**Kick-off: tethered underwater inspection drone**

We sell field equipment by catalogue to harbour offices, fish farms, university labs and dive schools. They ask for a small battery-powered camera drone that one person can carry, launch and steer from a quay. Plan for 3,000 a year.

**In the water**
- Depth 100 m, IP68, −10 to 60 °C, fresh and sea water.
- It must hold any attitude, straight up and down included, and move sideways without rolling.
- At least 1.3 m/s ahead in still water.
- 1.5 hours against a 1 m/s current with the lights on.
- Within 100 g of neutral in both waters.

**Picture**
- 4K video, at least 80° across the picture under water.
- Light sources of at least 5,000 lumens in total.
- Recording on a microSD card (15 × 11 × 1 mm), changed without taking the drone apart.

**Handling**
- At most 5.5 kg, with a handle, in a case of 450 × 380 × 170 mm inside.
- People will lean on it: 100 N down on any thruster.
- A workshop must be able to change a thruster without opening the sealed electronics.

**What it must work with**
- Our 100 m tether breaks at 981 N. Users will haul a stuck drone by it, so the drone's end must hold that load.
- The tether's six-pin socket is a bought part: body 18 mm across, with a groove 4.4 mm wide and 12 mm across flats.
- Our charger gives 12.6 V at 10 A through that same socket.
- One spare wet socket for tools, at battery voltage and 3 A.

The choice of processes and suppliers is open. Please come back with a layout, the loads worked through, and a plain list of what is met and what still has to be tested.

**Design reasoning**

## What 100 m and a stuck tether ask for

At 100 m the water presses with 1.0 MPa. I design for that and test at 1.5 MPa. The other load cases are 981 N along the tether and 100 N down on a thruster.

The charger's 12.6 V means three lithium cells in series. I allow 104 W on average, so 1.5 hours takes 156 Wh. Nine 21700 cells give 9 × 4.8 Ah × 3.6 V = 156 Wh; six would last one hour.

## A small dry core in a flooded hull

| Choice | Taken | Set aside, and why |
|---|---|---|
| Hull | Flooded shells, foam, sealed metal tube | Sealed plastic hull: its flat top curves at about 198 mm, so a 2.6 mm wall sees 1.0 × 198 / 2.6 = 76 MPa, more than PC-ABS bears |
| Canted thrusters | Front pair leans inward, rear pair outward | All leaning inward: 9 N of pure sideways push instead of 38 N |
| Motors | Flooded, with potted windings | Dry motors: six rotating seals against 1.0 MPa |

Three rows of three cells at 21.5 mm pitch fit a circle of 82 mm, which sets the tube's bore at 84 mm. The boards stack on the same axis, three behind the cells and one ahead of them, and the camera looks out in front.

The tube is 190 mm long with a 2 mm wall. Hoop stress is 1.0 × 44 / 2 = 22 MPa, so buckling decides. For a closed tube of 86 mm mean diameter, 2.42 E (t/D)^2.5 / (0.92 × 2.14) gives 7.0 MPa. A 1 mm wall would buckle at about 1.2 MPa, below the test pressure.

The rear cap's 6 mm plate sees 1.24 × 1.0 × (33/6)² = 38 MPa. Between ports 7.4 of 15.4 mm is left: 79 MPa, under the 276 MPa yield. The 2 mm lens glass sees 1.24 × (9.1/2)² = 26 MPa, of 120 MPa for toughened glass. Each cap has two O-rings of 2 mm cord in a 1.6 mm gap, a squeeze of 20%.

## Six thrusters for six motions

The middle pair points fore and aft. The four others stand 30° from upright. I estimate 22 N from each at rest and 11 N at 1.5 m/s, still to be measured.

- **Up and down:** 4 × 22 × cos 30° = 76 N.
- **Sideways:** per newton sideways, the front pair rolls the hull with a lever of 233 mm and the rear pair with 170 mm the other way. Pure sway is then 22 × (1 + 170/233) = 38 N.
- **Yaw:** the middle pair gives 2 × 22 × 0.111 = 4.9 N m, enough to hold the heading during that sway.

The propeller is 64.6 mm across and clears the duct's bore by at least 1.1 mm. At 3,300 rpm it needs about 0.12 N m. A 400 KV motor gives 0.024 N m per ampere: 0.12 N m at its rated 5 A, 0.19 N m at 8 A. Full speed therefore uses the whole continuous rating. It takes 3,300 / 400 = 8.25 V before losses, so a nearly empty pack will give less thrust.

There is no gearbox. The rotor runs on two water-wetted plastic bushes. Thrust toward the motor bears on a face of 37.7 mm², at 22 / 37.7 = 0.6 MPa. A pin in each propeller, at a different radius for each hand, stops the wrong one from seating.

## Leading hands and tether into aluminium

Each duct sits on a bent aluminium bracket. A flat beam ties the rear brackets together; the front beam dips under the tube. With 100 N on a rear duct, the lever to the outer screws is 60 mm. The bracket's two legs see 6,015 N mm / 63.7 mm³ = 94 MPa, half the yield of 5052-H32; with the load on the duct's outer rim, 159 MPa. Without the beam, plastic bosses 12 mm apart would have to hold that moment, as they do for the middle pair: up to 100 × (82 + 12) / 12 / 2 = 392 N each.

Two hooks grip the tether socket's 4.4 mm groove with 4.2 mm tongues. Each takes 490 N, which runs 5.4 mm beside the middle of a 7 × 4 mm arm: 18 MPa of tension plus 81 MPa of bending. The hooks are screwed through the brackets into the rear beam.

## Floating level in two waters

Rigid foam of 220 kg/m³ fills the room round the core. It crushes at about 3 MPa. The drone displaces about 4.5 litres, so the sea lifts it by some 112 g more than fresh water. Three weights under a belly hatch take back 49 g and leave it about 63 g buoyant in the sea. In fresh water they come out. Two keel bars of 82 g lie low in the foam, and thin shims level each drone at the works.

## Pieces and how they are made

At 3,000 a year, moulds pay for shaped plastics, while the sealed metal pieces stay on lathes.

| Pieces | Material | Process and what it asks |
|---|---|---|
| Shells, nose, hatch, window frame | PC-ABS | Injection moulded; draft, mostly 1.4 mm ribs on 2.6 mm walls |
| Ducts, handle, pod caps | PA6-GF30 | Injection moulded; a slide forms the duct's root |
| Motor bases | PBT-GF30 | Injection moulded, then bored for the bushes |
| Propellers, cones | PA6 | Injection moulded; stepped parting between blades |
| Tube, rear cap, camera housing, lamp bodies, rotor bases | 6061-T6 | Turned, then drilled or milled |
| Brackets | 5052-H32, 4 mm | Blanked, bent, drilled |
| Beams, tether hooks | 5052-H32, 4 mm | Laser-cut, front beam bent, drilled |
| Card port and cap | 316 | Turned; the port also milled |
| Plug in the card port | Epoxy | Cast round the card board, then glued into the port |
| Buoyancy blocks | Rigid polyurethane foam | Foamed in a shut mould |

Motors, cells, camera, LEDs, modem, glass, seals and wet connectors are bought.

## Leads that let a thruster go

Each motor lead runs along a fin in the duct and through the flooded hull to a plug. The rear motors plug into the rear cap. The front and middle ones meet couplings bedded in the lower foam, joined to leads potted in the cap. Lamps plug in at their own backs. Firmware still to be written must hold battery current to 25 A, so the thrusters can't all push fully at once.

## Building and opening it

1. Build and test thrusters, lamps and core as units.
2. Screw handle and middle thrusters to the upper shell, and glue in its foam.
3. Lay foam, beams, canted thrusters, core and lamps into the lower shell, and join the plugs.
4. Couple the middle thrusters with the top held 60 mm up, then close it with six screws from below.
5. Fit the nose cover, trim weights and hatch.

Service runs backwards from there: two chin screws, six shell screws, then the plug and the thruster's mounting screws.

## Check against the brief

| Target | Verdict |
|---|---|
| 100 m, IP68 | Tube, rear cap and lens glass hold by calculation; to be tested at 1.5 MPa |
| −10 to 60 °C | To be tested; cells charge only at about 0 to 45 °C, which the buyer must confirm |
| Any attitude, sideways without roll | 38 N sideways by estimate; to be tested |
| 1.3 m/s | 22 N ahead even at 1.5 m/s; drag to be tested |
| 1.5 h at 1 m/s | Lamps 40 W, electronics up to 10 W, about 54 W left for thrust, with no reserve for cold or ageing; to be tested, then the draw cut or cells added |
| Within 100 g of neutral | 63 g in the sea, neutral in fresh water; to be confirmed in a tank |
| 4K, 80° | Met: 4K camera, window passes 88° |
| 5,000 lm | 2 × 3,000 lm × 19.8 / 21 W = 5,660 lm cold; not shown hot until the heat path through the FR4 lamp board is worked out |
| microSD | Met: screw cap under the nose; the seal behind the card socket to be tested |
| 5.5 kg, case | Met: at most 4.6 kg with its handle; about 384 × 333 × 143 mm in 450 × 380 × 170 mm |
| 100 N on a thruster | Brackets hold at 159 of 193 MPa; plastic ducts and bosses to be worked out and tested |
| 981 N on the tether | Hooks hold at 99 of 193 MPa; shell bosses behind the beam, at 981 / 4 = 245 N each, to be calculated and tested |
| Thruster change | Met: all six unplug outside the core |
| Charger, spare socket | 12.6 V met by three cells in series; 3.3 A of charge per cell to be checked, and the port's 3 A fuse to be sized up for a steady 3 A |

Weak spots still open, for the buyer to answer:
- The centre of buoyancy stands only about 2 mm over the centre of mass. That frees the attitude but rights the drone slowly.
- In fresh water it doesn't rise by itself when power fails; the tether brings it up. Up to 37 g more lift would cure that within the 100 g.
- Sand will wear the open bushes; harder ones must be tried.

The gravest is salt water in the core. Cards get changed on wet quays, and through a port open to the core a few drips could short the lithium pack and start a fire. So a 6 mm plug of epoxy shuts the port off behind the card socket, and only the card board passes through it. If the cap leaks at 100 m, the water pushes on the plug with 1.0 × 214 mm² = 214 N, or 0.7 MPa of shear round its rim. Drips can still spoil the card and its socket, so cards must be changed in the dry. Before release this seal must be tested at 1.5 MPa with the cap off.

design.py (build123d, millimetres) builds the pieces and their assembly, and ends with product, the parts list, where each made piece names the folder of its shop programs. Its other words: bodies: what moves as one, the first standing still; joins: how the copies of a body hold; joints: a tree, each at 0 in the pose drawn; cables: drawn only; order: each copy with the way it comes from, and how far; show: about six seconds of the product at work; yearly: how many are made in a year; spec: the ratings, loads, sizes and flows of such a product; drives: what moves each axis; balances: it walks, flies, swims or balances. Part 1 of 3:

FILE: design.py
"""Six-thruster underwater drone: a flooded, foam-filled hull round a sealed aluminium core.

Hull frame: x across, y from the nose to the tail, z up from the centre line.
Thruster frame: z along the axis toward the cone, the duct's root toward -x.
"""
import functools
import itertools
import math

from build123d import *


# ---- Hull. Control rows of its lines: station, half width, half height, height of the widest line
HULL = [(-10, 0, 0, 0), (-10, 69, 33, 0), (50, 118, 69, 0), (185, 141, 87, 0), (318, 101, 38, 0), (373, 79, 36, 0), (373, 0, 0, 0)]
CHEEK = [(23, 0, 0, 7), (23, 80, 27, 7), (61, 114, 34, 7), (118, 106, 45, 7), (174, 94, 57, 1), (212, 73, 49, 0), (212, 0, 0, 0)]
CHEEK_X = 38
LIFT = 61.7  # centre line above the floor
WALL = 2.6
RIB = 1.4
DRAFT, SHUT_OFF = 1, 3
SEAM = 0.3  # reveal between the covers
PARTING = [(90, 7), (163, 1.5)]  # y, z: level before and behind the front ducts
NOSE_SEAM = [(0, 31.5), (20, 33), (40, 38), (60, 47), (78, 56.5), (100, 64), (125, 67), (150, 67)]
RIDGE = [(36, 48, 3.9), (37, 75, 2.4), (37, 110, 2.1), (35, 165, 2.1), (31, 220, 2.1), (26, 275, 2.1), (22, 310, 2.3), (19, 332, 3.9)]  # x, y, depth of its axis
RIDGE_R = 3.2
VENT_D, VENT_Y, VENT_PITCH, VENT_ROWS = 3, 287, 10, (2, 3, 3, 2)  # holes in each row along the deck
SHELL_SCREWS = [(117, 81), (101, 176), (22, 352)]
CHIN_SCREW, CHIN_TAB = (25, 43), (-33.5, 8, 4)  # tab: underside, width, thickness
INSERT = (4, 4)  # M3 heat-set insert: hole, length
PILOT, CLEAR, BOSS_D, WELL_D, REGISTER, CORE_PIN = 2.3, 3.3, 6, 6.6, 1.5, 23  # for 2.9 thread-forming screws
WINDOW, WINDOW_Y, WINDOW_FLARE = (53, 24.4), 4.5, (1.4, 0.5)
FRAME = (1.6, 4.7, 3.3, 2)  # window frame: depth to its flange, whole depth, depth to its floor, depth to the room of the lens ring
SLOTS, SLOT_PITCH, SLOT, SLOT_Z = 7, 7, (3, 8), -24.5
LAMP_X, LAMP_Y, LAMP_Z = 95, 61, PARTING[0][1]  # y: the back of the glass
LAMP_FLARE = (1.0, 1.15, 0.85)  # recess, for each mm forward: shift outward, growth across, growth in height
HATCH_Y, HATCH_D, HATCH_Z, HATCH_SCREW_X = 182, 38, -55.9, 14
TRIM_D, TRIM_T, TRIM_PLAY, TRIM_COUNT, HATCH_BOSS_D = 33.6, 3, 0.4, 3, 8  # the hatch covers the sea-water weights
KEEL, KEEL_AT = (15, 10, 68), (44.5, 134, -35)  # a bar on each side, let into the lower foam from below: across, high, long; x, y and top
SHIM, SHIM_CORNER, WELL_DEPTH = (12, 40, 1), 2, 8  # they level it at the works, in four wells of the lower foam
WELLS = {(58, 56): 5, (87.5, 238): 1}  # x, y on each side: the shims in it
CARD_Y, ACCESSORY_Y, ACCESSORY_Z, TETHER_Y = 50, 332, -30.5, 359
FOAM_GAP, FOAM_Y = 0.5, (14, 83.3, 250, 275, 306, 357)  # y: nose, both cradles, behind the rear cap, behind its plugs, tail
GLUE_LANDS, GLUE_LAND_D = [(20, 115), (20, 215)], 20  # on each side, where the upper foam is glued into its shell
FOAM_DENSITY = 0.22  # rigid closed-cell polyurethane with a moulded skin: it crushes at 3 MPa, three times the pressure at 100 m

# ---- Handle
HANDLE_AT, HANDLE_LEAN = (0, 351, 59), 40
BAR = (57, 14.5, 7.8)  # half span, half chord, half thickness
BAR_WALL, POST_WALL = 2.2, 2.4
BAR_RIBS, BAR_RIB_T = (12, 36), 1  # the welded bar is airtight: ribs on each side keep the water's pressure off its seam
POST_TOP, POST_FOOT, POST_LENGTH, DECK_SLOPE = (9.5, 7), (12, 11.5), 33.5, 20
NECK, NECK_R = 1.7, 1.5  # the bar blends into the post
HANDLE_SCREW, HANDLE_PILOT, HANDLE_SEAT = (4.2, 32), 3.4, 39.5
PILOT_END, PILOT_DOME = HANDLE_SCREW[1] - HANDLE_SEAT + 0.6, (6.4, 2)  # the screw's hole is blind, under a dome: across, thick
PEG_D, PEG_X, PEG_L = 4, 9.3, 4  # two pegs key the post in the deck
DECK_RIB, CROSS_RIB, DECK_RIB_DEPTH = (5.5, 305), (15, 338), 11  # under the post: two ribs along the deck (x, fore end), one across (half width, y); their depth under its seat

# ---- Thrusters
CANT, ROOT_LEAN = 30, 32  # the middle ducts' roots lean inward from straight down
FRONT_AT, MIDDLE_AT, REAR_AT = (125, 126, 16.7), (111, 227, 44.2), (90, 325, -14)
DUCT_L, DUCT_R, DUCT_END_R, THROAT_R, MOUTH_R = 42, 37.2, 36, 33.4, 33.8
SCOOP_R = 34.2
PAD_X, PAD_PITCH, PAD_HOLE_DEPTH = 44, 12, 9.6
STRUT_ANGLE, STRUT_Z, STRUT_T, STRUT_TIP, STRUT_CHORD, STRUT_SEAT_R = 60, -17.5, 3.5, 8, 6.6, 36.4
STRUT_HOLE, STRUT_THREAD, CAP_THREAD = (2.2, 4.8), (2, 0.4, 6.4), (2.5, 0.45, 6.5)  # threads: size, pitch, depth
GUSSET_T, GUSSET_R, GUSSET_Z = 2.6, 25, (-26, -10)  # at the root of each strut
FIN_T, KEEL_T, FIN_R, FIN_Z = 6.8, 3, 33.4, (-31, -10)
FOOT_R, FOOT_W, FOOT_SEAT, FOOT_SCREW = 42, 17.2, -13.5, (39, 5.7)  # the fin ends in a foot, screwed to a seat on the duct's root
SMALL_PILOT, SMALL_CLEAR, SMALL_HEAD = 1.7, 2.4, (4.2, 1.8)  # for 2.2 thread-forming screws
LEAD_D, LEAD_SLOT, LEAD_Z, OUTLET_R = 3.5, 3.6, -15.5, 11.5  # three cores of 0.5 mm2
POD_R, POD_BORE_R, BASE_Z, WEB_Z = 15.5, 13, (-35, -9.5), (-22, -20)
CAP_TIP, CAP_AXES, CAP_SCREW_X, CAP_SEAT = -53.5, (15.6, 25.4), 9.5, 2.5
STEM_D, STEM_TOP = 10, 11  # the tube that carries stator and bushes
BUSH = (4, 5.5, 6, 9.5, 0.75)  # bore, seat, length, flange, its thickness
STATOR_D, STATOR_Z, END_TURNS, TEETH, POLES, AIR_GAP = 22, (-6.5, 9.5), 1.8, 9, 12, 0.4
RING_D, RING_BORE, RING_Z = 28, 26, (-7.5, 14)
ROTOR_Z, ROTOR_HUB_D, PROP_SCREW_X = (11.85, 12.5, 16, 19), 8, 8.5  # thrust face, disc's underside, disc's top, pilot's top
DRIVE_PIN, DRIVE_PIN_R = (3, 2), {"right": 6.5, "left": 10.2}  # a propeller seats only on the rotor of its own hand
SHAFT_D, SHAFT_SEAT_D, SHAFT_Z = 3.96, 3.98, (-26.3, 21.5)
CLIP_Z, CLIP_T, CLIP_D = (-24.45, ROTOR_Z[3] + 0.025), 0.6, 3.2  # DIN 6799: under the thrust washer, and on the rotor base
HUB_Z, BLADES, BLADE_R, BLADE_Z, BLADE_HALF_ANGLE, BLADE_PITCH = (-8.6, 18), 3, 32.3, 3, 41, 58
CONE_R, CONE_Z, CONE_TIP, CONE_WALL = 15, 18.8, 47, 1.8
STAYS, STAY_T, STAY_TOP = 3, 2.4, (24, 20.5)  # the cone stands still on its stays; top edge at the cone and at the eye
EYE_R, EYE_D, EYE_Z, THROAT_Z = 30.6, 5.2, (17.3, 19.1), 12.3  # each eye is screwed to a lug that rises from the duct's throat

# ---- Thruster mounts: a bracket on each duct; a beam ties the brackets of each canted pair together
SHEET, BEND_R, FORK_W, ROW_PITCH, EDGE, TOE = 4, 5, 7.5, 12, 5, 2
BEAM_W, BEAM_SLOPE, BEAM_KNEE, BEAM_GAP, LEAD_NOTCH = 38, 45, 38, 0.6, (8, 1)  # notch: width, its end behind the middle
# width, pitch of the foot's screws, pad to bend, bend, bend to the outer screws
BRACKETS = {"front": (BEAM_W, 23, 9.5, 90 + CANT, 14), "rear": (BEAM_W, 23, 9.5, 90 - CANT, 9.5), "middle": (27, 17, 10, ROOT_LEAN, 8.5)}
BULKHEAD_Y, CRADLE_X, CRUSH_X = DUCT_L / 2 + 2, 40, 28  # bulkheads: before and behind a middle duct's centre
TETHER_D, TETHER_FLATS, TETHER_GROOVE, HOOK_ARM = 18, 12, 4.4, 7  # two hooks lead the tether's pull into the rear beam

# ---- Lamps and window
BEZEL_D, BEZEL_HOLE, BEZEL_LIP, BEZEL_BACK, NOTCH, NOTCH_R = 31, 23.5, 1.5, 6, (3, 1.2), 14.6
GLASS_D, GLASS_T = 26.5, 3
SNOUT_THREAD, SNOUT_BORE, SNOUT_SEAL = 28, 20, (22, 1.5)  # M28 x 1
LENS_RING_D, LENS_RING_HOLE, LENS_RING_LIP, LENS_GLASS = 26, 21, 1, (22.5, 2)
LENS_THREAD, LENS_BORE, LENS_SEAL = 24, 17.4, (19, 1.5)  # M24 x 1
GLAND = 1.15  # depth of the seat of a 1.5 O-ring
LAMP_D, LAMP_L, LAMP_FLOOR, LAMP_GROOVE, LAMP_PORT_X = 30, 18.5, 8.8, (26, 11, 13.6), 5
LAMP_STEP, LAMP_BOARD_D, LAMP_BOARD_T, LAMP_PAD = (19, 5.4), 18.6, 0.8, 0.25  # the reflector's seat: bore behind it, depth

# ---- Pressure housing
TUBE_Y, TUBE_L, TUBE_D, TUBE_BORE, COLLAR_D, COLLAR_L = 72, 190, 88, 84, 94, 9
FLANGE_T, FLANGE_SCREWS, FLANGE_PCD, FLANGE_HOLE = 6, 6, 89, 2.9
FLANGE_THREAD, CAMERA_THREAD, ROD_THREAD = (2.5, 0.45, 5.5), (3, 0.5, 5.5), (3, 0.5, 7)  # size, pitch, depth
SPIGOT_D, SPIGOT_L, GROOVE_D, GROOVE_W, GROOVE_Z, CAP_SEAL = 83.9, 14, 80.8, 2.7, (4.5, 9.7), (80, 2)
GLASS_Y, CAMERA_Y, CAMERA_SCREW_X, BARREL_Y, BARREL_D, BARREL_BORE, SPIGOT_BORE = 10, 36, 18, 39, 70, 54, 77
COMPASS_BOARD, COMPASS_SCREW = (36, 14.2, 26.5), (-11, -19)  # width, its edge at the camera, radius; as far from the battery as the housing allows
CARD_FLAT, CARD_BORE, CARD_THREADS, CARD_PORT_L, CARD_CAP_D, CARD_CAP_L = 32, 16.5, (20, 22), 22, 26, 18.5
CARD_FACE_T, CARD_SLIT, CARD_SLIT_Y, CARD_LEAD_IN = 1.2, (12.4, 1.3), -1.2, 0.4  # the port's end is shut but for a slit for the microSD card, 11 x 1
CARD_SEAL, CARD_SEAL_SEAT, CARD_CAP_SEAL, CARD_CAP_BORE, CARD_GROOVE = (22, 1.5), 22.4, (21, 1.5), 24, (9.9, 12.1)
CARD_BOARD = (15.6, 18.4, 24.6, 35.6, 1)  # leg's width, head's width, leg's length, length, thickness
CARD_POTTING = (-3, 3)  # z in the port, behind the card socket: it shuts the port off from the core
PLATE_T, REAR_BORE, PENETRATOR_L, POTTING = 6, 66, 12, 4

# ---- Wet connectors. Only four are on the rear cap, in its upper half, where a spanner comes from above; the other leads leave it potted, and are coupled in the hand
PORT_R, PORT_ANGLES = 27, {"tether": 270, "rear": 332, "lamp": 7.5, "front": 40.5, "sensor": 73.5}  # on the left; the right side is their mirror image
INNER_PORTS = {"accessory": (0, -4), "middle": (7.7, 9.5)}
SMALL_PORT, LARGE_PORT, FITTING_HEADS = 8, 10, {8: (13.2, 11), 10: (15.5, 14)}  # M8 x 1 and M10 x 1; flange and flats of what goes into them
# Couplings M12 x 1, power-coded (IEC 61076-2-111), and M8 x 1 (IEC 61076-2-104): port, thread, its ends, mated length. The accessory's nut stands behind its neighbours' sockets
COUPLINGS = {"power": (LARGE_PORT, 12, (8, 15), 34), "lamp": (SMALL_PORT, 8, (6.5, 12), 24), "accessory": (SMALL_PORT, 8, (16.5, 22), 34)}
BEDS, BED_R, BED_Z, SOCKET_L = {"front": (58, 180), "middle": (69, 244)}, 8.4, -8.5, 28  # x, y of the couplings that lie in the lower foam
SOCKET_WAIST = (9.5, -11, -6)  # across its flats, from, to: two cheeks of the foam stand in it

# ---- Stack of boards and cells on the rear cap
BOARD_D, BOARD_T, BOARD_HOLE, WAY_D, ROD_R = 81, 1.6, 3.2, 17, 36.5
MOTOR_PLUGS, LEAD_SLOTS, SIGNAL_ANGLE = (54, 162, 306), (126, 234, 342), 222  # angles on a driver board
MOTOR_PLUG_R, LEAD_SLOT_W = 25, 6
WIRE_HOLE, SUPPLY_PITCH, SUPPLY_ANGLE = 2.2, 5, 144  # for a driver board's supply wires
SIGNAL_WAY, SIGNAL_WAY_W = (-34, 10.75), 7  # an open notch in power board and control board
CELL_D, CELL_L, CELL_PITCH = 21.2, 70.3, 21.5  # 21700
CELL_BUTTON, INSULATOR = (9, 0.25), (10, 21, 0.25)  # plus pole: across, high; its ring: bore, outside, thickness
HOLDER_D, HOLDER_T, HOLDER_POST, HOLDER_NOTCH, STRIP_T, STRIP_W, STRIP_TAB = 83.2, 2, 8, 9, 0.3, 9, (6, 13.5)

UP, DOWN = (Align.CENTER, Align.CENTER, Align.MIN), (Align.CENTER, Align.CENTER, Align.MAX)
SIDES = (1, -1)
FAR = 90  # clear of the hull, above and below


def sin(a):
    return math.sin(math.radians(a))


def cos(a):
    return math.cos(math.radians(a))


def tan(a):
    return math.tan(math.radians(a))


def aft(y, x=0, z=0):
    """A frame in the hull whose z points to the tail."""
    return Location(Plane((x, y, z), (1, 0, 0), (0, 1, 0)))


def thruster_frame(station, side):
    (x, y, z), axis, out = {"front": (FRONT_AT, (-sin(CANT), 0, cos(CANT)), (cos(CANT), 0, sin(CANT))),
                            "middle": (MIDDLE_AT, (0, 1, 0), (sin(ROOT_LEAN), 0, cos(ROOT_LEAN))),
                            "rear": (REAR_AT, (sin(CANT), 0, cos(CANT)), (cos(CANT), 0, -sin(CANT)))}[station]
    return Location(Plane((side * x, y, z), (side * out[0], *out[1:]), (side * axis[0], *axis[1:])))


def bracket_frame(station, side):
    """On the duct's pad: z away from the duct, x toward the bend."""
    toward = (0, -side, 0) if station == "middle" else (0, 0, -1)
    return thruster_frame(station, side) * Location(Plane((-PAD_X, 0, 0), toward, (-1, 0, 0)))


def foot_frame(station):
    """In the bracket's frame, at the end of the bend, on the face that the foot stands on."""
    _, _, run, bend, _ = BRACKETS[station]
    return Pos(run, 0, SHEET + BEND_R) * Rot(0, -bend, 0) * Pos(0, 0, -SHEET - BEND_R)


def foot_holes(station):
    """In the bracket's frame: the outer pair, then the inner."""
    _, pitch, _, _, reach = BRACKETS[station]
    return [foot_frame(station) * Pos(x, s * pitch / 2) for x in (reach, reach + ROW_PITCH) for s in SIDES]


def foot_rows(station):
    """In the hull: x of the outer and the inner screws, y of the fore and the aft ones, z of the foot's face."""
    places = [(bracket_frame(station, 1) * hole).position for hole in foot_holes(station)]
    return (places[0].X, places[2].X), sorted(place.Y for place in places[:2]), places[0].Z


def pad_holes(station):
    return [(0, s * PAD_PITCH / 2) if station == "middle" else (s * PAD_PITCH / 2, 0) for s in SIDES]


def polar(r, angle):
    return r * cos(angle), r * sin(angle)


def ring_of(count, r, start=0):
    return [polar(r, start + 360 * k / count) for k in range(count)]


def port_at(name, side=1):
    x, y = INNER_PORTS.get(name) or polar(PORT_R, PORT_ANGLES[name])
    return side * x, y


HANDLE = Pos(HANDLE_AT) * Rot(-HANDLE_LEAN, 0, 0)
POST_SEAT = Pos(0, 0, -POST_LENGTH) * Rot(HANDLE_LEAN - DECK_SLOPE, 0, 0)  # in the handle's frame
FLANGE_HOLES = ring_of(FLANGE_SCREWS, FLANGE_PCD / 2)
RODS = ring_of(4, ROD_R)
PORTS = {SMALL_PORT: [port_at("accessory"), *(port_at(name, s) for name in ("front", "middle", "lamp", "sensor") for s in SIDES)],
         LARGE_PORT: [port_at("tether"), *(port_at("rear", s) for s in SIDES)]}
CELLS = [(i * CELL_PITCH, j * CELL_PITCH) for i in (1, 0, -1) for j in (-1, 0, 1)]
PEGS = [Pos(s * PEG_X, 0, -POST_LENGTH) for s in SIDES]  # in the handle's frame


# ---------------------------------------------------------------- shared shapes
def outline(points, plane=Plane.XZ):
    """A face through the points: in XZ it is the half section of a round piece."""
    return plane * Face(Wire.make_polygon(points))


def taper(x, y, z0, z1, d, draft=0.5):
    """An upright boss or pin, d across at z0, that grows toward z1."""
    return Solid.make_cone(d / 2, d / 2 + abs(z1 - z0) * tan(draft), abs(z1 - z0), Plane((x, y, z0), z_dir=(0, 0, z1 - z0)))


def pad(x0, x1, y0, y1, z0, z1, draft=0.5):
    """An upright rib or block with that plan at z0, which grows toward z1."""
    g = abs(z1 - z0) * tan(draft)
    rings = [Wire.make_polygon([(min(x0, x1) - e, y0 - e, z), (max(x0, x1) + e, y0 - e, z), (max(x0, x1) + e, y1 + e, z), (min(x0, x1) - e, y1 + e, z)]) for z, e in ((z0, 0), (z1, g))]
    return Solid.make_loft(rings, ruled=True)


def rod(place, r, z0, z1):
    return place * Solid.make_cylinder(r, z1 - z0, Plane.XY.offset(z0))


def oval(place, a, b):
    return place * Wire([Edge.make_ellipse(a, b)])


def rounded_frame(place, w, h, r):
    with BuildSketch() as shape:
        RectangleRounded(w, h, r)
    return place * shape.face().outer_wire()


def both(shape):
    return [shape, shape.mirror(Plane.YZ)]


# ---------------------------------------------------------------- the hull's lines
ARCH = (1, 1 / 3, 1 / 3, 1)  # weights of half an ellipse


def lines_at(rows, t):
    n = len(rows) - 1
    return [sum(math.comb(n, k) * t**k * (1 - t) ** (n - k) * row[i] for k, row in enumerate(rows)) for i in range(4)]


def hull_depth(x, y):
    """Half the hull's thickness at a place in plan."""
    _, w, h, _ = min((lines_at(HULL, k / 2000) for k in range(2001)), key=lambda at: abs(at[0] - y))
    return h * math.sqrt(1 - (x / w) ** 2)


def flank(rows, x0, inset):
    """One side of a body of elliptical sections, drawn in by inset."""
    wide, high = (max(lines_at(rows, k / 50)[i] for k in range(51)) for i in (1, 2))
    first, last = rows[0][0], rows[-1][0]
    net = []
    for y, w, h, mid in rows:
        y, w, h = y + inset * (first + last - 2 * y) / (last - first), w * (1 - inset / wide), h * (1 - inset / high)
        net.append([(x0, y, mid - h), (x0 + 2 * w, y, mid - h), (x0 + 2 * w, y, mid + h), (x0, y, mid + h)])
    return Face.make_bezier_surface(net, [ARCH] * len(rows))


@functools.cache
def hull(inset=0):
    return Solid(Shell(both(flank(HULL, 0, inset))))


@functools.cache
def skin(inset=0):
    """The hull with its two cheeks."""
    side = flank(CHEEK, CHEEK_X, inset)
    cheek = Solid(Shell([side, Face(Wire([e for e in side.edges() if e.length > 1]))]))
    return hull(inset).fuse(*both(cheek))


def ridges(up):
    path = Edge.make_spline([Vector(x, y, up * (hull_depth(x, y) - sunk)) for x, y, sunk in RIDGE])
    return both(Solid.sweep(Face(Wire.make_circle(RIDGE_R, Plane(path @ 0, (0, 0, -up), path % 0))), path))


def beyond_parting(up, gap=0):
    """All that lies above (1) or below (-1) the parting of the shells."""
    (y0, z0), (y1, z1) = PARTING
    points = [(-40, z0 + gap), (y0, z0 + gap), (y1, z1 + gap), (420, z1 + gap), (420, up * FAR), (-40, up * FAR)]
    return Solid.extrude(outline(points, Plane.YZ.offset(-180)), (360, 0, 0))


def beyond_seam(far_y, gap=0):
    """All that lies between the nose cover's seam and far_y. The seam leans aft from the parting, for draft."""
    plan = [(-x, y) for x, y in NOSE_SEAM[:0:-1]] + NOSE_SEAM
    rings = []
    for z in (-FAR - 5, LAMP_Z, FAR + 5):
        curve = Edge.make_spline([Vector(x, y + gap + abs(z - LAMP_Z) * tan(SHUT_OFF), z) for x, y in plan])
        rings.append(Wire([curve, *Wire.make_polygon([curve @ 1, (plan[-1][0], far_y, z), (plan[0][0], far_y, z), curve @ 0], close=False).edges()]))
    return Solid.make_loft(rings, ruled=True)


def notch(at, inner_x, z0, z1, half=DUCT_R + 0.2, reach=35, lean=0):
    """An upright cut for a canted duct, open outboard and round at inner_x; from z0 to z1 it widens, and leans inboard."""
    rings = []
    for z, more, shift in ((z0, -0.3, 0), (z1, abs(z1 - z0) * tan(0.6) - 0.3, lean)):
        end = Pos(inner_x + reach - shift, at[1], z) * Edge.make_ellipse(reach + more, half + more, start_angle=90, end_angle=270)
        a, b = end @ 0, end @ 1
        rings.append(Wire([end, *Wire.make_polygon([b, (175, b.Y, z), (175, a.Y, z), a], close=False).edges()]))
    return Solid.make_loft(rings, ruled=True)


def rim_x(at, end):
    """How far inboard the rim of a canted duct reaches; end is 1 for the rim that leans inward."""
    return at[0] - end * DUCT_L / 2 * sin(CANT) - (DUCT_END_R + 0.3) * cos(CANT)


def duct_room(past=0):
    """The room of a duct, with its reveal; past: how far the flow runs on beyond the cone's end."""
    r, z = DUCT_END_R + 0.25, DUCT_L / 2 + SEAM
    with BuildPart() as room:
        with BuildSketch(Plane.XZ):
            with BuildLine():
                ThreePointArc((r, -z), (DUCT_R + SEAM, 0), (r, z))
                Polyline((r, z), *[(r, z + past)] * bool(past), (0, z + past), (0, -z), (r, -z))
            make_face()
        revolve()
    return room.part


def channel(more=0):
    """The trough of a middle thruster: it rises out of the shoulder ahead of the duct and runs out straight behind."""
    r, z = SCOOP_R + more, -DUCT_L / 2
    with BuildPart() as trough:
        with BuildSketch(Plane.XZ):
            with BuildLine():
                TangentArc((r, z), (r - 15, z - 38), tangent=(0, -1))
                Polyline((r - 15, z - 38), (0, z - 38), (0, 75), (r, 75), (r, z))
            make_face()
        revolve()
    return both(thruster_frame("middle", 1) * trough.part)


def scoop(station, more=0):
    """The well that continues a canted duct through the hull."""
    span = (DUCT_L / 2 + SEAM - bool(more) * 1, 75) if station == "front" else (-75, -DUCT_L / 2 - SEAM + bool(more) * 1)
    return both(rod(thruster_frame(station, 1), SCOOP_R + more, *span))


def parting_z(y):
    return PARTING[0][1] if y < FRONT_AT[1] else PARTING[1][1]


def boss_z(y):
    """Where a boss of the upper shell sits in the collar of the lower one."""
    return max(parting_z(y) - REGISTER, PARTING[1][1] + SEAM)


def cradles(up):
    """Ribs that grip the pressure tube, with crush ribs against its collars, and the lamps and the tether socket in their grooves."""
    ribs = []
    for collar, way in ((TUBE_Y + COLLAR_L, 1), (TUBE_Y + TUBE_L - COLLAR_L, -1)):
        y = collar + 1.3 * way
        crush = pad(CRUSH_X - 0.6, CRUSH_X + 0.6, *sorted((collar + 0.03 * way, y)), up * 33, up * 70)
        ribs.append(pad(-CRADLE_X, CRADLE_X, y - RIB / 2, y + RIB / 2, up * 24, up * 70).fuse(*both(crush)) - rod(aft(y), TUBE_D / 2 + 0.03, -5, 5))
    d, z0, z1 = LAMP_GROOVE
    y = LAMP_Y + (z0 + z1) / 2
    ribs += both(pad(LAMP_X - 18, LAMP_X + 18, y - 1, y + 1, LAMP_Z + up * 2, up * 60) - rod(aft(y, LAMP_X, LAMP_Z), d / 2 + 0.03, -5, 5))
    z = parting_z(TETHER_Y)
    return ribs + [pad(-15, 15, TETHER_Y - 1, TETHER_Y + 1, z + up * 2.6, up * 40) - (rod(aft(TETHER_Y, 0, z), 7.03, -5, 5) & pad(-6.05, 6.05, TETHER_Y - 5, TETHER_Y + 5, z + up * 8, z - up))]


def cored_bosses(places, z, up, webs):
    """Bosses from z to the skin, on their webs."""
    bosses = webs[0].fuse(*webs[1:], *(taper(x, y, z, up * 70, BOSS_D) for x, y in places))
    return both(bosses.cut(*(taper(x, y, z - up, up * min(hull_depth(x, y) - WALL - 0.4, up * z + CORE_PIN), PILOT + 0.1, -0.55) for x, y in places)))


def beam_bosses(station):
    (x, _), ys, z = foot_rows(station)
    return cored_bosses([(x, y) for y in ys], z - SHEET, -1, [pad(x - RIB / 2, x + RIB / 2, ys[0] - 6, ys[1] + 6, z - SHEET - 2, -70)])


def middle_bosses():
    """Four bosses in a grid of webs, between two bulkheads that run out to the rim and leave a way for the leads."""
    (outer, inner), ys, z = foot_rows("middle")
    ends = [MIDDLE_AT[1] + s * BULKHEAD_Y for s in (-1, 1)]
    webs = [pad(inner - 2, 130, y - RIB / 2, y + RIB / 2, PARTING[1][1] + 1, 70) - pad(inner - 9, inner + 6, y - 3, y + 3, z - 4, 0, DRAFT) for y in ends]
    webs += [pad(x - RIB / 2, x + RIB / 2, *ends, z + 1, 70) for x in (outer, inner)] + [pad(inner, outer, y - RIB / 2, y + RIB / 2, z + 1, 70) for y in ys]
    return cored_bosses([(x, y) for x in (outer, inner) for y in ys], z, 1, webs)


def deck_ribs():
    """They lead the handle's moment from its screw and the rim of its post into the deck and the tether socket's rib."""
    (x, fore), (half, y) = DECK_RIB, CROSS_RIB
    ribs = pad(-half, half, y - RIB / 2, y + RIB / 2, 15, 50).fuse(*both(pad(x - RIB / 2, x + RIB / 2, fore, TETHER_Y, 10, 50)))
    return ribs & rod(HANDLE * POST_SEAT, 60, -DECK_RIB_DEPTH, 30)


def tether_hole():
    return rod(aft(TETHER_Y, 0, parting_z(TETHER_Y)), 9.2, 4, 30)


# ---------------------------------------------------------------- shells
@functools.cache
def upper_form():
    """The upper shell's outside, as one block."""
    with BuildPart() as form:
        add(skin())
        add(ridges(1))
        add(beyond_parting(1, SEAM).fuse(*both(taper(*SHELL_SCREWS[0], boss_z(SHELL_SCREWS[0][1]), 12, BOSS_D + 0.8))), mode=Mode.INTERSECT)
        add(beyond_seam(400, SEAM), mode=Mode.INTERSECT)
        add(scoop("front"), mode=Mode.SUBTRACT)
        add(channel(), mode=Mode.SUBTRACT)
        add(both(thruster_frame("middle", 1) * duct_room()), mode=Mode.SUBTRACT)
        a, b = POST_FOOT
        add(Solid.make_loft([oval(HANDLE * POST_SEAT, a + 0.15, b + 0.15), oval(HANDLE * POST_SEAT * Pos(0, 0, 5), a + 0.5, b + 2.3)], ruled=True), mode=Mode.SUBTRACT)
    return form.part


@functools.cache
def upper_room():
    """What is hollow under the upper shell, with its openings."""
    with BuildPart() as room:
        add(skin(WALL))
        add(scoop("front", 2.2) + channel(1.9), mode=Mode.SUBTRACT)
        add(cradles(1) + middle_bosses(), mode=Mode.SUBTRACT)
        for x, y in SHELL_SCREWS:
            z = boss_z(y)
            add(both(taper(x, y, z - 1, 60, BOSS_D) - taper(x, y, z + 13, z - 2, PILOT - 0.1, 0.3)), mode=Mode.SUBTRACT)
        # pad under the handle's post, and the seat of its screw
        seat, head = (HANDLE * POST_SEAT).position, HANDLE * Pos(0, 0, -HANDLE_SEAT)
        add(taper(0, seat.Y, 10, 50, 29, DRAFT) & rod(HANDLE * POST_SEAT, 40, -WALL, 30), mode=Mode.SUBTRACT)
        add(taper(0, head.position.Y, 10, 50, 10.5, DRAFT) & rod(head, 40, 0, 30), mode=Mode.SUBTRACT)
        add(deck_ribs(), mode=Mode.SUBTRACT)
        add(both(notch(FRONT_AT, rim_x(FRONT_AT, 1), 50, -10) & rod(thruster_frame("front", 1), 120, -90, DUCT_L / 2 + SEAM)))
        add(both(thruster_frame("rear", 1) * duct_room(20)))
        add(tether_hole())
        for k, count in enumerate(VENT_ROWS):
            with Locations(((k - (len(VENT_ROWS) - 1) / 2) * VENT_PITCH, VENT_Y, 30)), GridLocations(0, VENT_PITCH, 1, count):
                Cylinder(VENT_D / 2, 30, align=UP)
    return room.part


def make_upper_shell():
    with BuildPart() as shell:
        add(upper_form())
        add(upper_room(), mode=Mode.SUBTRACT)
        add(rod(HANDLE, HANDLE_SCREW[0] / 2 + 0.2, -HANDLE_SEAT - 1, -POST_LENGTH + 2), mode=Mode.SUBTRACT)
        add([rod(HANDLE * peg, PEG_D / 2 + 0.05, -PEG_L - 1, 2) for peg in PEGS], mode=Mode.SUBTRACT)
    return shell.part


def screw_seats():
    """x, y and the height at which the head of each screw bears in its well under the lower shell."""
    return [(x, y, boss_z(y) - 2.4) for x, y in SHELL_SCREWS] + [(*CHIN_SCREW, CHIN_TAB[0] - 2.4)]


@functools.cache
def lower_form():
    """The lower shell's outside, as one block."""
    with BuildPart() as form:
        add(skin())
        add(ridges(-1))
        add(beyond_parting(-1).fuse(*(collar for x, y in SHELL_SCREWS[1:] for collar in both(taper(x, y, boss_z(y) + REGISTER, -12, WELL_D + 3.6)))), mode=Mode.INTERSECT)
        add(beyond_seam(400, SEAM), mode=Mode.INTERSECT)
        add(scoop("rear"), mode=Mode.SUBTRACT)
        add([well for x, y, z in screw_seats() for well in both(taper(x, y, z, -70, WELL_D - 0.4))], mode=Mode.SUBTRACT)
        add(taper(0, ACCESSORY_Y, ACCESSORY_Z, -50, 21, DRAFT), mode=Mode.SUBTRACT)
        add(taper(0, HATCH_Y, HATCH_Z, -70, HATCH_D + 0.4, DRAFT), mode=Mode.SUBTRACT)
        floor = HATCH_Z + TRIM_COUNT * TRIM_T + 0.1
        add(taper(0, HATCH_Y, floor, -70, TRIM_D + 2 * TRIM_PLAY, DRAFT).cut(*both(taper(HATCH_SCREW_X, HATCH_Y, HATCH_Z - 1, floor + 1, HATCH_BOSS_D, DRAFT))), mode=Mode.SUBTRACT)
        with Locations([(s * HATCH_SCREW_X, HATCH_Y, HATCH_Z - 1) for s in SIDES]):
            Cylinder(INSERT[0] / 2, 7, align=UP, mode=Mode.SUBTRACT)
    return form.part


@functools.cache
def lower_room():
    """What is hollow in the lower shell, with its openings."""
    with BuildPart() as room:
        add(skin(WALL))
        add(scoop("rear", 2.2), mode=Mode.SUBTRACT)
        add(cradles(-1) + beam_bosses("front") + beam_bosses("rear"), mode=Mode.SUBTRACT)
        for x, y, z in screw_seats():
            registers = (x, y) in SHELL_SCREWS
            tower = taper(x, y, z + 2.4 + registers * (REGISTER - 0.2), -70, WELL_D + 2.8) - taper(x, y, z - 1, z + 9, CLEAR + 0.3)
            add(both(tower - taper(x, y, z + 2.4, z + 9, BOSS_D + 0.6, 2) if registers else tower), mode=Mode.SUBTRACT)
        add(taper(0, ACCESSORY_Y, ACCESSORY_Z + WALL, -50, 25.5, DRAFT), mode=Mode.SUBTRACT)
        add(taper(0, HATCH_Y, HATCH_Z + 2.2, -70, HATCH_D + 4.5, DRAFT), mode=Mode.SUBTRACT)
        add(taper(0, HATCH_Y, HATCH_Z + TRIM_COUNT * TRIM_T + 2.1, HATCH_Z + 1, HATCH_D + 0.8, DRAFT), mode=Mode.SUBTRACT)
        add(both(notch(FRONT_AT, rim_x(FRONT_AT, -1) + 2, -35, 15, DUCT_R + 0.3, lean=17)))
        add(both(notch(REAR_AT, rim_x(REAR_AT, 1), -40, 10) & rod(thruster_frame("rear", 1), 120, -DUCT_L / 2 - SEAM, 90)))
        add([tether_hole(), taper(0, CARD_Y, -55, -30, CARD_CAP_D + 1, DRAFT), taper(0, ACCESSORY_Y, ACCESSORY_Z - 1, -20, 14.2)])
    return room.part


def make_lower_shell():
    with BuildPart() as shell:
        add(lower_form())
        add(lower_room(), mode=Mode.SUBTRACT)
    return shell.part


def window_recess(more=0):
    (w, h), (dx, dz), y = WINDOW, WINDOW_FLARE, WINDOW_Y + 0.7 * more
    return Solid.make_loft([rounded_frame(aft(y), w + 2 * more, h + 2 * more, 1.5 + more), rounded_frame(aft(y - 18), w + 2 * (more + 18 * dx), h + 2 * (more + 18 * dz), 8 + more)], ruled=True)


def lamp_recess(more=0):
    (shift, dx, dz), r, y = LAMP_FLARE, BEZEL_D / 2 + 0.25 + more, LAMP_Y - 2.5 + more
    return both(Solid.make_loft([oval(aft(y, LAMP_X, LAMP_Z), r, r), oval(aft(y - 45, LAMP_X + 45 * shift, LAMP_Z), r + 45 * dx, r + 45 * dz)], ruled=True))


@functools.cache
def nose_form():
    with BuildPart() as form:
        add(skin())
        add(beyond_seam(-30), mode=Mode.INTERSECT)
        add([window_recess(), *lamp_recess()], mode=Mode.SUBTRACT)
    return form.part


@functools.cache
def nose_room():
    with BuildPart() as room:
        add(skin(WALL))
        add([window_recess(2.2), *lamp_recess(2.2)], mode=Mode.SUBTRACT)
        add(Solid.make_loft([rounded_frame(aft(y), WINDOW[0] + e, WINDOW[1] + e, 1.5) for y, e in ((WINDOW_Y - 1, -0.1), (WINDOW_Y + 4, 0.1))], ruled=True))
        add(both(aft(LAMP_Y - 5, LAMP_X, LAMP_Z) * taper(0, 0, 0, 8, BEZEL_D + 0.3)))
        for k in range(SLOTS):
            at = ((k - (SLOTS - 1) / 2) * SLOT_PITCH, SLOT_Z)
            add(Solid.make_loft([rounded_frame(aft(y, *at), SLOT[0] + e, SLOT[1] + e, 1.3) for y, e in ((-2, -0.2), (24, 0.4))], ruled=True))
    return room.part


@functools.cache
def nose_tabs():
    """Two tabs for the chin screws' inserts, and a tongue that tucks under the upper shell."""
    (x, y), (z, w, t) = CHIN_SCREW, CHIN_TAB
    tab = aft(0, x, z + t / 2 + 0.08) * pad(-w / 2, w / 2, -t / 2, t / 2, y + 4.5, 10, 0.7)
    tongue = aft(0, 0, hull_depth(10, NOSE_SEAM[0][1]) - WALL - 1.1) * pad(-10, 10, -0.9, 0.9, NOSE_SEAM[0][1] + 7, 15)
    return [piece & hull(WALL / 2) for piece in (*both(tab), tongue)]


def make_nose_cover():
    with BuildPart() as nose:
        add(nose_form())
        add(nose_room(), mode=Mode.SUBTRACT)
        add(nose_tabs())
        with Locations([(s * CHIN_SCREW[0], CHIN_SCREW[1], CHIN_TAB[0] - 1) for s in SIDES]):
            Cylinder(INSERT[0] / 2, CHIN_TAB[2] + 2, align=UP, mode=Mode.SUBTRACT)
    return nose.part


def make_belly_hatch():
    with BuildPart() as hatch:
        add(Pos(0, -HATCH_Y, -HATCH_Z) * hull())
        add(taper(0, 0, -8, 0, HATCH_D - 0.3, DRAFT), mode=Mode.INTERSECT)
        for s in SIDES:
            z = -hull_depth(HATCH_SCREW_X + 3.4, HATCH_Y) - HATCH_Z
            add(Pos(s * HATCH_SCREW_X, 0) * Solid.revolve(outline([(0, -6), (3.5, -6), (3.4, z), (1.7, z + 1.7), (1.7, 1), (0, 1)]), 360, Axis.Z), mode=Mode.SUBTRACT)
    return hatch.part


def trim_plan():
    with BuildSketch() as plan:
        Circle(TRIM_D / 2)
        for s in SIDES:  # round the hatch's bosses
            SlotCenterPoint((0, s * TRIM_D / 2), (0, s * HATCH_SCREW_X), HATCH_BOSS_D + 2.5 * TRIM_PLAY, mode=Mode.SUBTRACT)
        fillet([corner for corner in plan.vertices() if abs(corner.Y) > HATCH_SCREW_X + 1], 1)
    return plan.face()


def make_trim_weight():
    with BuildPart() as weight:
        extrude(trim_plan(), TRIM_T, dir=(0, 0, 1))
    return weight.part


def make_keel_bar():
    with BuildPart() as bar:
        Box(KEEL[0], KEEL[2], KEEL[1], align=DOWN)
    return bar.part


def make_levelling_shim():
    with BuildPart() as shim:
        with BuildSketch():
            RectangleRounded(*SHIM[:2], SHIM_CORNER)
        extrude(amount=SHIM[2])
    return shim.part


def well(x, y, size, z0, z1):
    return pad(x - size[0] / 2 - 0.3, x + size[0] / 2 + 0.3, y - size[1] / 2 - 0.3, y + size[1] / 2 + 0.3, z0, z1, DRAFT)


def trough(x, r, y0, y1):
    return rod(aft(0, x, BED_Z), r, y0, y1).fuse(pad(x - r + 0.2, x + r - 0.2, y0 - 0.1, y1 + 0.1, BED_Z - 1, 1, 2))


def bed(x, y):
    """A coupling just fills it, so that the upper foam shuts it in."""
    d, back, front = SOCKET_WAIST
    ends = y - COUPLINGS["power"][3] - 1, y + SOCKET_L + 1
    return [trough(x, BED_R, ends[0], y - front + 0.3), trough(x, BED_R, y, ends[1] - 1) & pad(x - d / 2 - 0.1, x + d / 2 + 0.1, y, ends[1], BED_Z - BED_R, 1, DRAFT),
            trough(x, BED_R, y - back - 0.3, ends[1])]


def foam_pockets(up):
    """The room that a buoyancy block leaves for the housing, the ribs, the thrusters' mounts, and the leads with their couplings."""
    nose, front, back, cap, bay, tail = FOAM_Y
    z0, z1, end, rib, flange = up * 70, -up, tail + 5, CRADLE_X + 0.6, TUBE_Y - FLANGE_T - 4
    y0, y1 = (FRONT_AT[1] + s * (BEAM_W / 2 + 0.5) for s in (-1, 1))
    barrel = aft(0) * Solid.revolve(outline([(0, 0), (LENS_RING_D / 2, 0), (LENS_RING_D / 2, GLASS_Y + 6), (BARREL_D / 2 + 0.6, BARREL_Y - 0.4), (BARREL_D / 2 + 0.6, TUBE_Y), (0, TUBE_Y)]), 360, Axis.Z)
    boss_x, boss_y = SHELL_SCREWS[2]
    sides = [pad(73, 130, 0, 100, z0, z1, DRAFT),
             pad(SHELL_SCREWS[1][0] - 6, 130, FRONT_AT[1], SHELL_SCREWS[1][1] + 6, z0, z1, DRAFT),
             notch(FRONT_AT, rim_x(FRONT_AT, 1) - 3.5, z0, z1, DUCT_R + 3.5, 38)]
    middle = [rod(aft(0), TUBE_D / 2 + 0.1, TUBE_Y, back + 2.5), barrel, rod(aft(0), COLLAR_D / 2 + 0.4, flange, front - 1.5), pad(-rib, rib, front - 3, front, z0, z1, DRAFT),
              pad(-23, 23, back + 1, cap - 3, z0, z1, SHUT_OFF), pad(-rib, rib, back + 0.5, back + 3, z0, z1, DRAFT), rod(aft(0), COLLAR_D / 2 + 0.4, back + 2, cap - 3),
              pad(-boss_x - 5.7, boss_x + 5.7, boss_y - 5.7, end, z0, z1, DRAFT)]
    if up > 0:
        fore, hind = (MIDDLE_AT[1] + s * BULKHEAD_Y for s in (-1, 1))
        sides += [pad(73, 130, 96, y1, 15, z1, DRAFT), pad(52, 80, 108, 120, 8, z1, DRAFT), pad(76, 130, fore - 8, hind, 3, z1, DRAFT), pad(77, 130, fore, hind, z0, z1, DRAFT),
                  *(pad(49, 130, y - 1.4, y + 1.4, z0, z1, DRAFT) for y in (fore, hind)),
                  rod(thruster_frame("rear", 1), DUCT_R + 1, -40, 60), pad(38, 70, bay - 1, REAR_AT[1] + BEAM_W / 2 + 1, 13, z1, DRAFT), pad(44, 70, bay + 5, REAR_AT[1] + 14, z0, z1, DRAFT)]
        middle += [pad(-22, 22, 0, flange + 1, z0, z1, SHUT_OFF), pad(-31, 31, flange, front - 1, z0, z1, SHUT_OFF), pad(-16.5, 16.5, cap - 5, end, z0, z1, DRAFT),
                   pad(-33, 33, cap - 5, bay + 6, 22, z1, DRAFT), pad(-45, 45, bay + 2, 330, 13, z1, DRAFT), pad(-45, 45, bay - 2, REAR_AT[1] + BEAM_W / 2 + 2, 3, z1, DRAFT), pad(-23.5, 23.5, bay, end, 6.5, z1, DRAFT)]
    else:
        (x, _), _, z = foot_rows("front")
        (rear_x, _), _, rear_z = foot_rows("rear")
        sides += [pad(0, x, y0, y1, z - SHEET - 0.7, z1, DRAFT), pad(x - 4.5, 130, y0, y1, z0, z1, DRAFT), pad(76, 97, MIDDLE_AT[1] - 18, MIDDLE_AT[1] + 15, -2, z1, DRAFT),
                  notch(REAR_AT, 33, z0, z1, DUCT_R + 3.5, 44), pad(rear_x - 4, 130, bay - 1, end - 2, z0, z1, DRAFT),
                  *(well(*at, SHIM, -WELL_DEPTH, z1) for at in WELLS), *(cut for at in BEDS.values() for cut in bed(*at)),
                  pad(30, 54, y1 - 1, 212, -5, z1, DRAFT), pad(30, 56.5, 209, cap + 2, -10.5, z1, DRAFT), pad(53, 63, y1 - 1, 150, -13, z1, DRAFT), pad(54, 64, 207, 224, -11.2, z1, DRAFT),
                  pad(62, 98, 165, 213, -11, z1, DRAFT), pad(30, 73, cap - 4, 296, -11.5, z1, DRAFT)]
        middle += [pad(-31, 31, 0, front - 1, z0, z1, SHUT_OFF), pad(-BEAM_KNEE - 2.5, BEAM_KNEE + 2.5, y0, y1, z0, z1, DRAFT), taper(0, HATCH_Y, z0, z1, HATCH_D + 7, DRAFT),
                   rod(aft(0), PORT_R + 7.3, cap - 5, cap + 9), pad(-54, 54, 285, bay - 6, -12.5, z1, DRAFT), pad(-44, 44, cap + 8, bay - 6, -16, z1, DRAFT), pad(-33, 33, cap + 8, bay - 6, -19.5, z1, DRAFT),
                   pad(-50, 50, bay - 8, boss_y - 3, rear_z - SHEET - 0.7, z1, DRAFT), pad(-10, 10, ACCESSORY_Y, boss_y, z0, z1, DRAFT), taper(0, ACCESSORY_Y, z0, z1, 26.5, DRAFT)]
    return [*middle, *(half for cut in sides for half in both(cut))]

def foam_form(up):
    with BuildPart() as form:
        add(skin(WALL + FOAM_GAP))
        add(pad(-130, 130, FOAM_Y[0] + 3.5, FOAM_Y[-1] - 3.5, up * 70, 0, SHUT_OFF), mode=Mode.INTERSECT)
        if up > 0:  # a shelf runs under each middle bracket, and covers the coupling there
            fore, hind = (MIDDLE_AT[1] + s * (BULKHEAD_Y + 0.5) for s in (-1, 1))
            add(scoop("front", 3) + channel(3) + both(pad(48.3, 130, fore, hind, 6.5, 70, DRAFT)), mode=Mode.SUBTRACT)
            add([land for at in GLUE_LANDS for land in both(taper(*at, 60, 45, GLUE_LAND_D, 3) & hull(WALL + 0.03))])
        else:
            add(both(well(*KEEL_AT[:2], KEEL[::2], KEEL_AT[2], -70)), mode=Mode.SUBTRACT)
    return form.part


def buoyancy_block(up):
    with BuildPart() as block:
        add(foam_form(up))
        for pocket in foam_pockets(up):
            add(pocket, mode=Mode.SUBTRACT)
    return block.part


def make_upper_buoyancy_foam():
    return buoyancy_block(1)


def make_lower_buoyancy_foam():
    return buoyancy_block(-1)


# ---------------------------------------------------------------- handle (z along the post)
def bar_axes(inset=0):
    """Half span, and two half diameters of the bar's section: in the plane where its halves part, and along the post."""
    span, chord, thick = BAR[0] - 3 * inset, BAR[1] - inset, BAR[2] - inset
    along, upward = Vector(0, cos(HANDLE_LEAN), sin(HANDLE_LEAN)), Vector(0, -sin(HANDLE_LEAN), cos(HANDLE_LEAN))
    t = math.degrees(math.atan2(BAR[1] * cos(HANDLE_LEAN), BAR[2] * sin(HANDLE_LEAN)))
    u, v = along * BAR[1] * sin(t) - upward * BAR[2] * cos(t), along * BAR[1] * cos(t) + upward * BAR[2] * sin(t)
    return span, u * (chord / BAR[1]), v * (thick / BAR[2])


def bar_half(up, inset=0):
    span, u, v = bar_axes(inset)
    arch = [(-1, 0), (-1, 2), (1, 2), (1, 0)]
    net = [[Vector(x * span, 0, 0) + (u * a + v * (up * b)) * size for a, b in arch] for x, size in arch]
    face = Face.make_bezier_surface(net, [[p * q for q in ARCH] for p in ARCH])
    return Solid(Shell([face, Face(Wire([e for e in face.edges() if e.length > 1]))]))


def bar_hollow(up, *bosses):
    ribs = [pad(x - BAR_RIB_T / 2, x + BAR_RIB_T / 2, -BAR[1], BAR[1], -up * BAR[2], up * BAR[1]) for x in BAR_RIBS]
    return bar_half(up, BAR_WALL).cut(*bosses, *(half for rib in ribs for half in both(rib)))


def make_handle_bar():
    with BuildPart() as bar:
        add(bar_half(-1))
        add(post_body() & bar_half(-1, -NECK))
        fillet(bar.edges(Select.NEW), NECK_R)
        add(taper(0, 0, -22, -4, 2 * HANDLE_SCREW[0], DRAFT))  # takes the screw that comes up the post
        add(bar_hollow(-1, *(taper(s * BAR[0] / 2, 0, -1.5, -12, 4.8) for s in SIDES)), mode=Mode.SUBTRACT)
        add(taper(0, 0, PILOT_END + PILOT_DOME[1], -12, PILOT_DOME[0], DRAFT))
        add(taper(0, 0, PILOT_END, -23, HANDLE_PILOT - 0.12, 0.6), mode=Mode.SUBTRACT)
        add([taper(s * BAR[0] / 2, 0, -5.5, 0, 2.05) for s in SIDES], mode=Mode.SUBTRACT)
    return bar.part


def make_handle_top():
    with BuildPart() as top:
        add(bar_half(1))
        add(bar_hollow(1), mode=Mode.SUBTRACT)
        add([taper(s * BAR[0] / 2, 0, -4.5, 6.8, 1.9) for s in SIDES])  # pins that set it on the bar
    return top.part


def post_body(inset=0, past=0):
    return Solid.make_loft([oval(POST_SEAT * Pos(0, 0, -past), *(r - inset for r in POST_FOOT)), oval(Pos(0, 0, past - 3), *(r - inset for r in POST_TOP))], ruled=True)


def make_handle_post():
    with BuildPart() as post:
        add(post_body())
        add(post_body(POST_WALL, 1), mode=Mode.SUBTRACT)
        for peg in PEGS:  # each runs on inside as a rib
            add((peg * taper(0, 0, -PEG_L, POST_LENGTH, PEG_D - 0.06)) & post_body(0.3).fuse(rod(peg, PEG_D, -PEG_L - 1, 1.5)))
        add([bar_half(-1, -NECK), bar_half(1, -NECK)], mode=Mode.SUBTRACT)
    return post.part


# ---------------------------------------------------------------- thruster
def radial(angle, z):
    """A frame on the thruster's axis whose z points outward."""
    return Rot(0, 0, angle) * Pos(0, 0, z) * Rot(0, 90, 0)


STRUTS = [radial(s * STRUT_ANGLE, STRUT_Z) for s in SIDES]
ROOT = Rot(0, -90, 0)  # z toward the pad, x along the axis
LIP_Z = DUCT_L / 2 - (DUCT_END_R - MOUTH_R) / 2
FOOT_SCREWS = [(-FOOT_SCREW[0], s * FOOT_SCREW[1]) for s in SIDES]
EYES = ring_of(STAYS, EYE_R)


def bore_r(z):
    """The duct's bore on the motor's side of its throat."""
    return THROAT_R + (MOUTH_R - THROAT_R) * (THROAT_Z - z) / (THROAT_Z + LIP_Z)


def duct_ring():
    crest = (DUCT_END_R + MOUTH_R) / 2
    with BuildPart() as ring:
        with BuildSketch(Plane.XZ):
            with BuildLine():
                ThreePointArc((DUCT_END_R, -LIP_Z), (DUCT_R, 0), (DUCT_END_R, LIP_Z))
                ThreePointArc((DUCT_END_R, LIP_Z), (crest, DUCT_L / 2), (MOUTH_R, LIP_Z))
                Polyline((MOUTH_R, LIP_Z), (THROAT_R, THROAT_Z), (MOUTH_R, -LIP_Z))
                ThreePointArc((MOUTH_R, -LIP_Z), (crest, -DUCT_L / 2), (DUCT_END_R, -LIP_Z))
            make_face()
        revolve()
    return ring.part


def foot_pilots():
    return [taper(*at, FOOT_SEAT + 6.3, FOOT_SEAT - 1, SMALL_PILOT) for at in FOOT_SCREWS]


def duct_moulding():
    with BuildPart() as duct:
        add(duct_ring())
        # notch for the motor base's foot, open to the rim
        add(pad(-40, -30, -FOOT_W / 2 - 0.1, FOOT_W / 2 + 0.1, FOOT_SEAT, -25, DRAFT), mode=Mode.SUBTRACT)
        # root: two screw bosses between two rails, and the two blocks that seat the foot
        root = [taper(s * PAD_PITCH / 2, 0, PAD_X, 35, 5.8) for s in SIDES]
        root += [pad(-7.5, 7.5, s * 7 - 0.8, s * 7 + 0.8, PAD_X, 34.6) for s in SIDES]
        root += [pad(s * PAD_PITCH / 2 - 0.8, s * PAD_PITCH / 2 + 0.8, -7, 7, PAD_X, 35) for s in SIDES]
        seats = [pad(FOOT_SEAT - 1, -PAD_PITCH / 2, *sorted((s * 2.4, s * (FOOT_W / 2 - 0.2))), FOOT_R + 0.2, 34.4) for s in SIDES]
        add([ROOT * part for part in root] + [ROOT * seat & rod(Pos(), 50, FOOT_SEAT, 0) for seat in seats])
        add([ROOT * taper(s * PAD_PITCH / 2, 0, PAD_X - PAD_HOLE_DEPTH, PAD_X + 1, PILOT - 0.05, 0.3) for s in SIDES] + foot_pilots(), mode=Mode.SUBTRACT)
        # lugs for the cone's stays
        with BuildSketch(Plane.XY.offset(THROAT_Z)), PolarLocations(EYE_R + 0.9, STAYS):
            SlotCenterToCenter(1.8, EYE_D)
        extrude(amount=EYE_Z[0] - THROAT_Z, taper=DRAFT)
        add([taper(*at, THROAT_Z - 1, EYE_Z[0] + 1, SMALL_PILOT - 0.05) for at in EYES], mode=Mode.SUBTRACT)
    return duct.part


def make_duct():
    r, sunk = STRUT_HOLE[0] / 2, STRUT_HOLE[1] / 2
    hole = Solid.revolve(outline([(0, -5), (r, -5), (r, r - sunk), (sunk + 1, 1), (0, 1)]), 360, Axis.Z)
    with BuildPart() as duct:
        add(duct_moulding())
        add([strut * Pos(0, 0, STRUT_SEAT_R) * hole for strut in STRUTS], mode=Mode.SUBTRACT)
    return duct.part


STEM_SEAT_D = STEM_D - 0.06  # glue line under the stator


def plates(levels, start=14):
    """A web along -x from start, through its levels: z, reach, thickness."""
    return Solid.make_loft([Wire.make_polygon([(-r, -t / 2, z), (-start, -t / 2, z), (-start, t / 2, z), (-r, t / 2, z)]) for z, r, t in levels], ruled=True)


def motor_base_moulding():
    (z0, z1), (w0, w1) = BASE_Z, WEB_Z
    with BuildPart() as base:
        # struts and fin are thickest at the mould's parting
        plan = [(14, -STRUT_T / 2), (24, -STRUT_T / 2), (34.5, -STRUT_TIP / 2), (34.5, STRUT_TIP / 2), (24, STRUT_T / 2), (14, STRUT_T / 2)]
        for s in SIDES:
            extrude(outline(plan, Plane.XY.offset(STRUT_Z).rotated((0, 0, s * STRUT_ANGLE))), STRUT_CHORD / 2, both=True, taper=6)
        tip, upper = (bore_r(z) - 0.02 for z in (STRUT_Z, STRUT_Z + 4))  # their tips lie on the duct's bore
        revolve(outline([(0, STRUT_Z - 4), (upper, STRUT_Z - 4), (tip, STRUT_Z), (upper, STRUT_Z + 4), (0, STRUT_Z + 4)]), mode=Mode.INTERSECT)
        gusset = plates([(GUSSET_Z[0], POD_R + 0.4, GUSSET_T - 0.5), (STRUT_Z, GUSSET_R, GUSSET_T), (GUSSET_Z[1], POD_R + 0.6, GUSSET_T - 0.5)])
        add([Rot(0, 0, 180 + s * STRUT_ANGLE) * gusset for s in SIDES])
        add(plates([(FIN_Z[0], 30.5, KEEL_T - 0.6), (STRUT_Z - 3, FIN_R - 0.3, KEEL_T), (STRUT_Z - 1.5, FIN_R - 0.1, FIN_T - 0.2), (STRUT_Z, FIN_R, FIN_T), (FIN_Z[1], FIN_R - 0.3, FIN_T - 0.4)]))
        # the foot: a plate for two screws, a floor for the lead, and the piece of the duct's rim whose place it takes
        add(plates([(STRUT_Z - 2.5, FOOT_R - 0.2, FIN_T - 0.6), (STRUT_Z, FOOT_R, FIN_T - 0.4), (FOOT_SEAT, FOOT_R - 0.1, FIN_T - 0.6)], FIN_R - 1))
        add(plates([(STRUT_Z, FOOT_R, FOOT_W), (FOOT_SEAT, FOOT_R - 0.1, FOOT_W - 0.2)], 30) - taper(0, 0, STRUT_Z - 1, FOOT_SEAT + 1, 2 * tip - 0.1))
        add(plates([(-DUCT_L / 2 - 1, FOOT_R, FOOT_W - 0.2), (STRUT_Z, FOOT_R, FOOT_W)], 30) & duct_ring())
        add([taper(*at, STRUT_Z - 0.1, FOOT_SEAT + 1, SMALL_CLEAR) for at in FOOT_SCREWS], mode=Mode.SUBTRACT)
        revolve(outline([(2.45, w0), (POD_BORE_R, w0), (POD_BORE_R + 0.4, z0), (POD_R - 0.45, z0), (POD_R, STRUT_Z), (POD_R - 0.25, z1), (POD_BORE_R + 0.4, z1), (POD_BORE_R, w1),
                         (6.5, w1), (6.05, STATOR_Z[0]), (5.65, STATOR_Z[0]), (5.25, STEM_TOP + 0.4), (2.45, STEM_TOP + 0.4), (2.2, STATOR_Z[0])]))
        add(taper(CAP_SCREW_X, 0, z0, w0 + 1, 5.2, 1.8).fuse(pad(CAP_SCREW_X, 13.6, -1.3, 1.3, z0, w0 + 1, 1.8)))
        # the stator's lead drops into a channel along the fin
        add(pad(-FOOT_R - 1, -OUTLET_R, -LEAD_SLOT / 2, LEAD_SLOT / 2, LEAD_Z - LEAD_SLOT / 2, z1 + 1, DRAFT), mode=Mode.SUBTRACT)
    return base.part


def make_motor_base():
    with BuildPart() as base:
        add(motor_base_moulding())
        revolve(outline([(STEM_SEAT_D / 2, STATOR_Z[0]), (7, STATOR_Z[0]), (7, STEM_TOP + 1), (0, STEM_TOP + 1), (0, STEM_TOP), (STEM_SEAT_D / 2 - 0.3, STEM_TOP), (STEM_SEAT_D / 2, STEM_TOP - 0.3)]), mode=Mode.SUBTRACT)
        add(rod(Pos(), BUSH[1] / 2, WEB_Z[0] - 1, STEM_TOP + 1), mode=Mode.SUBTRACT)
        add([tapped(strut * Pos(0, 0, MOUTH_R), *STRUT_THREAD) for strut in STRUTS], mode=Mode.SUBTRACT)
        add(tapped(Pos(CAP_SCREW_X, 0, BASE_Z[0]) * Rot(180, 0, 0), *CAP_THREAD), mode=Mode.SUBTRACT)
    return base.part


def drilled_depth(pitch, depth):
    return depth + 3 * pitch


def tapped(place, d, pitch, depth):
    """A blind tapped hole that goes down from place, with the drill's run-out."""
    core, end = (d - pitch) / 2, drilled_depth(pitch, depth)
    return place * Solid.revolve(outline([(0, 1), (d / 2, 1), (d / 2, -depth), (core, -depth), (core, -end), (0, -end - 0.6 * core)]), 360, Axis.Z)


def dome(r, length, z_tip, z_end):
    """Part of a spheroid, from its tip up to z_end."""
    whole = Solid.revolve(Plane.XZ * Face(Wire([arc := Pos(0, z_tip + length) * Edge.make_ellipse(r, length, start_angle=-90, end_angle=0), *Wire.make_polygon([arc @ 1, (0, z_tip + length), arc @ 0], close=False).edges()])), 360, Axis.Z)
    return whole & rod(Pos(), r + 1, z_tip - 1, z_end)


def make_pod_cap():
    z = BASE_Z[0]
    with BuildPart() as cap:
        add(dome(*CAP_AXES, CAP_TIP, z))
        add(taper(0, 0, z + 2, z, 2 * POD_BORE_R + 0.4, DRAFT) - Pos(12, 0, z + 2) * Solid.make_box(14, 9, 4, Plane((-7, -4.5, -2))))  # lip
        add(dome(12.4, 22, CAP_TIP + 2, z + 3) - taper(CAP_SCREW_X, 0, z, CAP_TIP, 8), mode=Mode.SUBTRACT)
        add([taper(CAP_SCREW_X, 0, z - CAP_SEAT, CAP_TIP, 5.3), rod(Pos(CAP_SCREW_X, 0), 1.4, z - 4, z + 1)], mode=Mode.SUBTRACT)
    return cap.part


def blade_section(x, thick):
    """A symmetric lens on the helix, so that the thrust is the same both ways."""
    y, rise = x * tan(BLADE_HALF_ANGLE + 5), BLADE_PITCH / (2 * math.pi) * tan(BLADE_HALF_ANGLE + 5)
    faces = [Edge.make_three_point_arc((x, -y, BLADE_Z - rise + s * 0.3), (x, 0, BLADE_Z + s * thick / 2), (x, y, BLADE_Z + rise + s * 0.3)) for s in SIDES]
    return Wire([*faces, *(Edge.make_line(faces[0] @ t, faces[1] @ t) for t in (0, 1))])
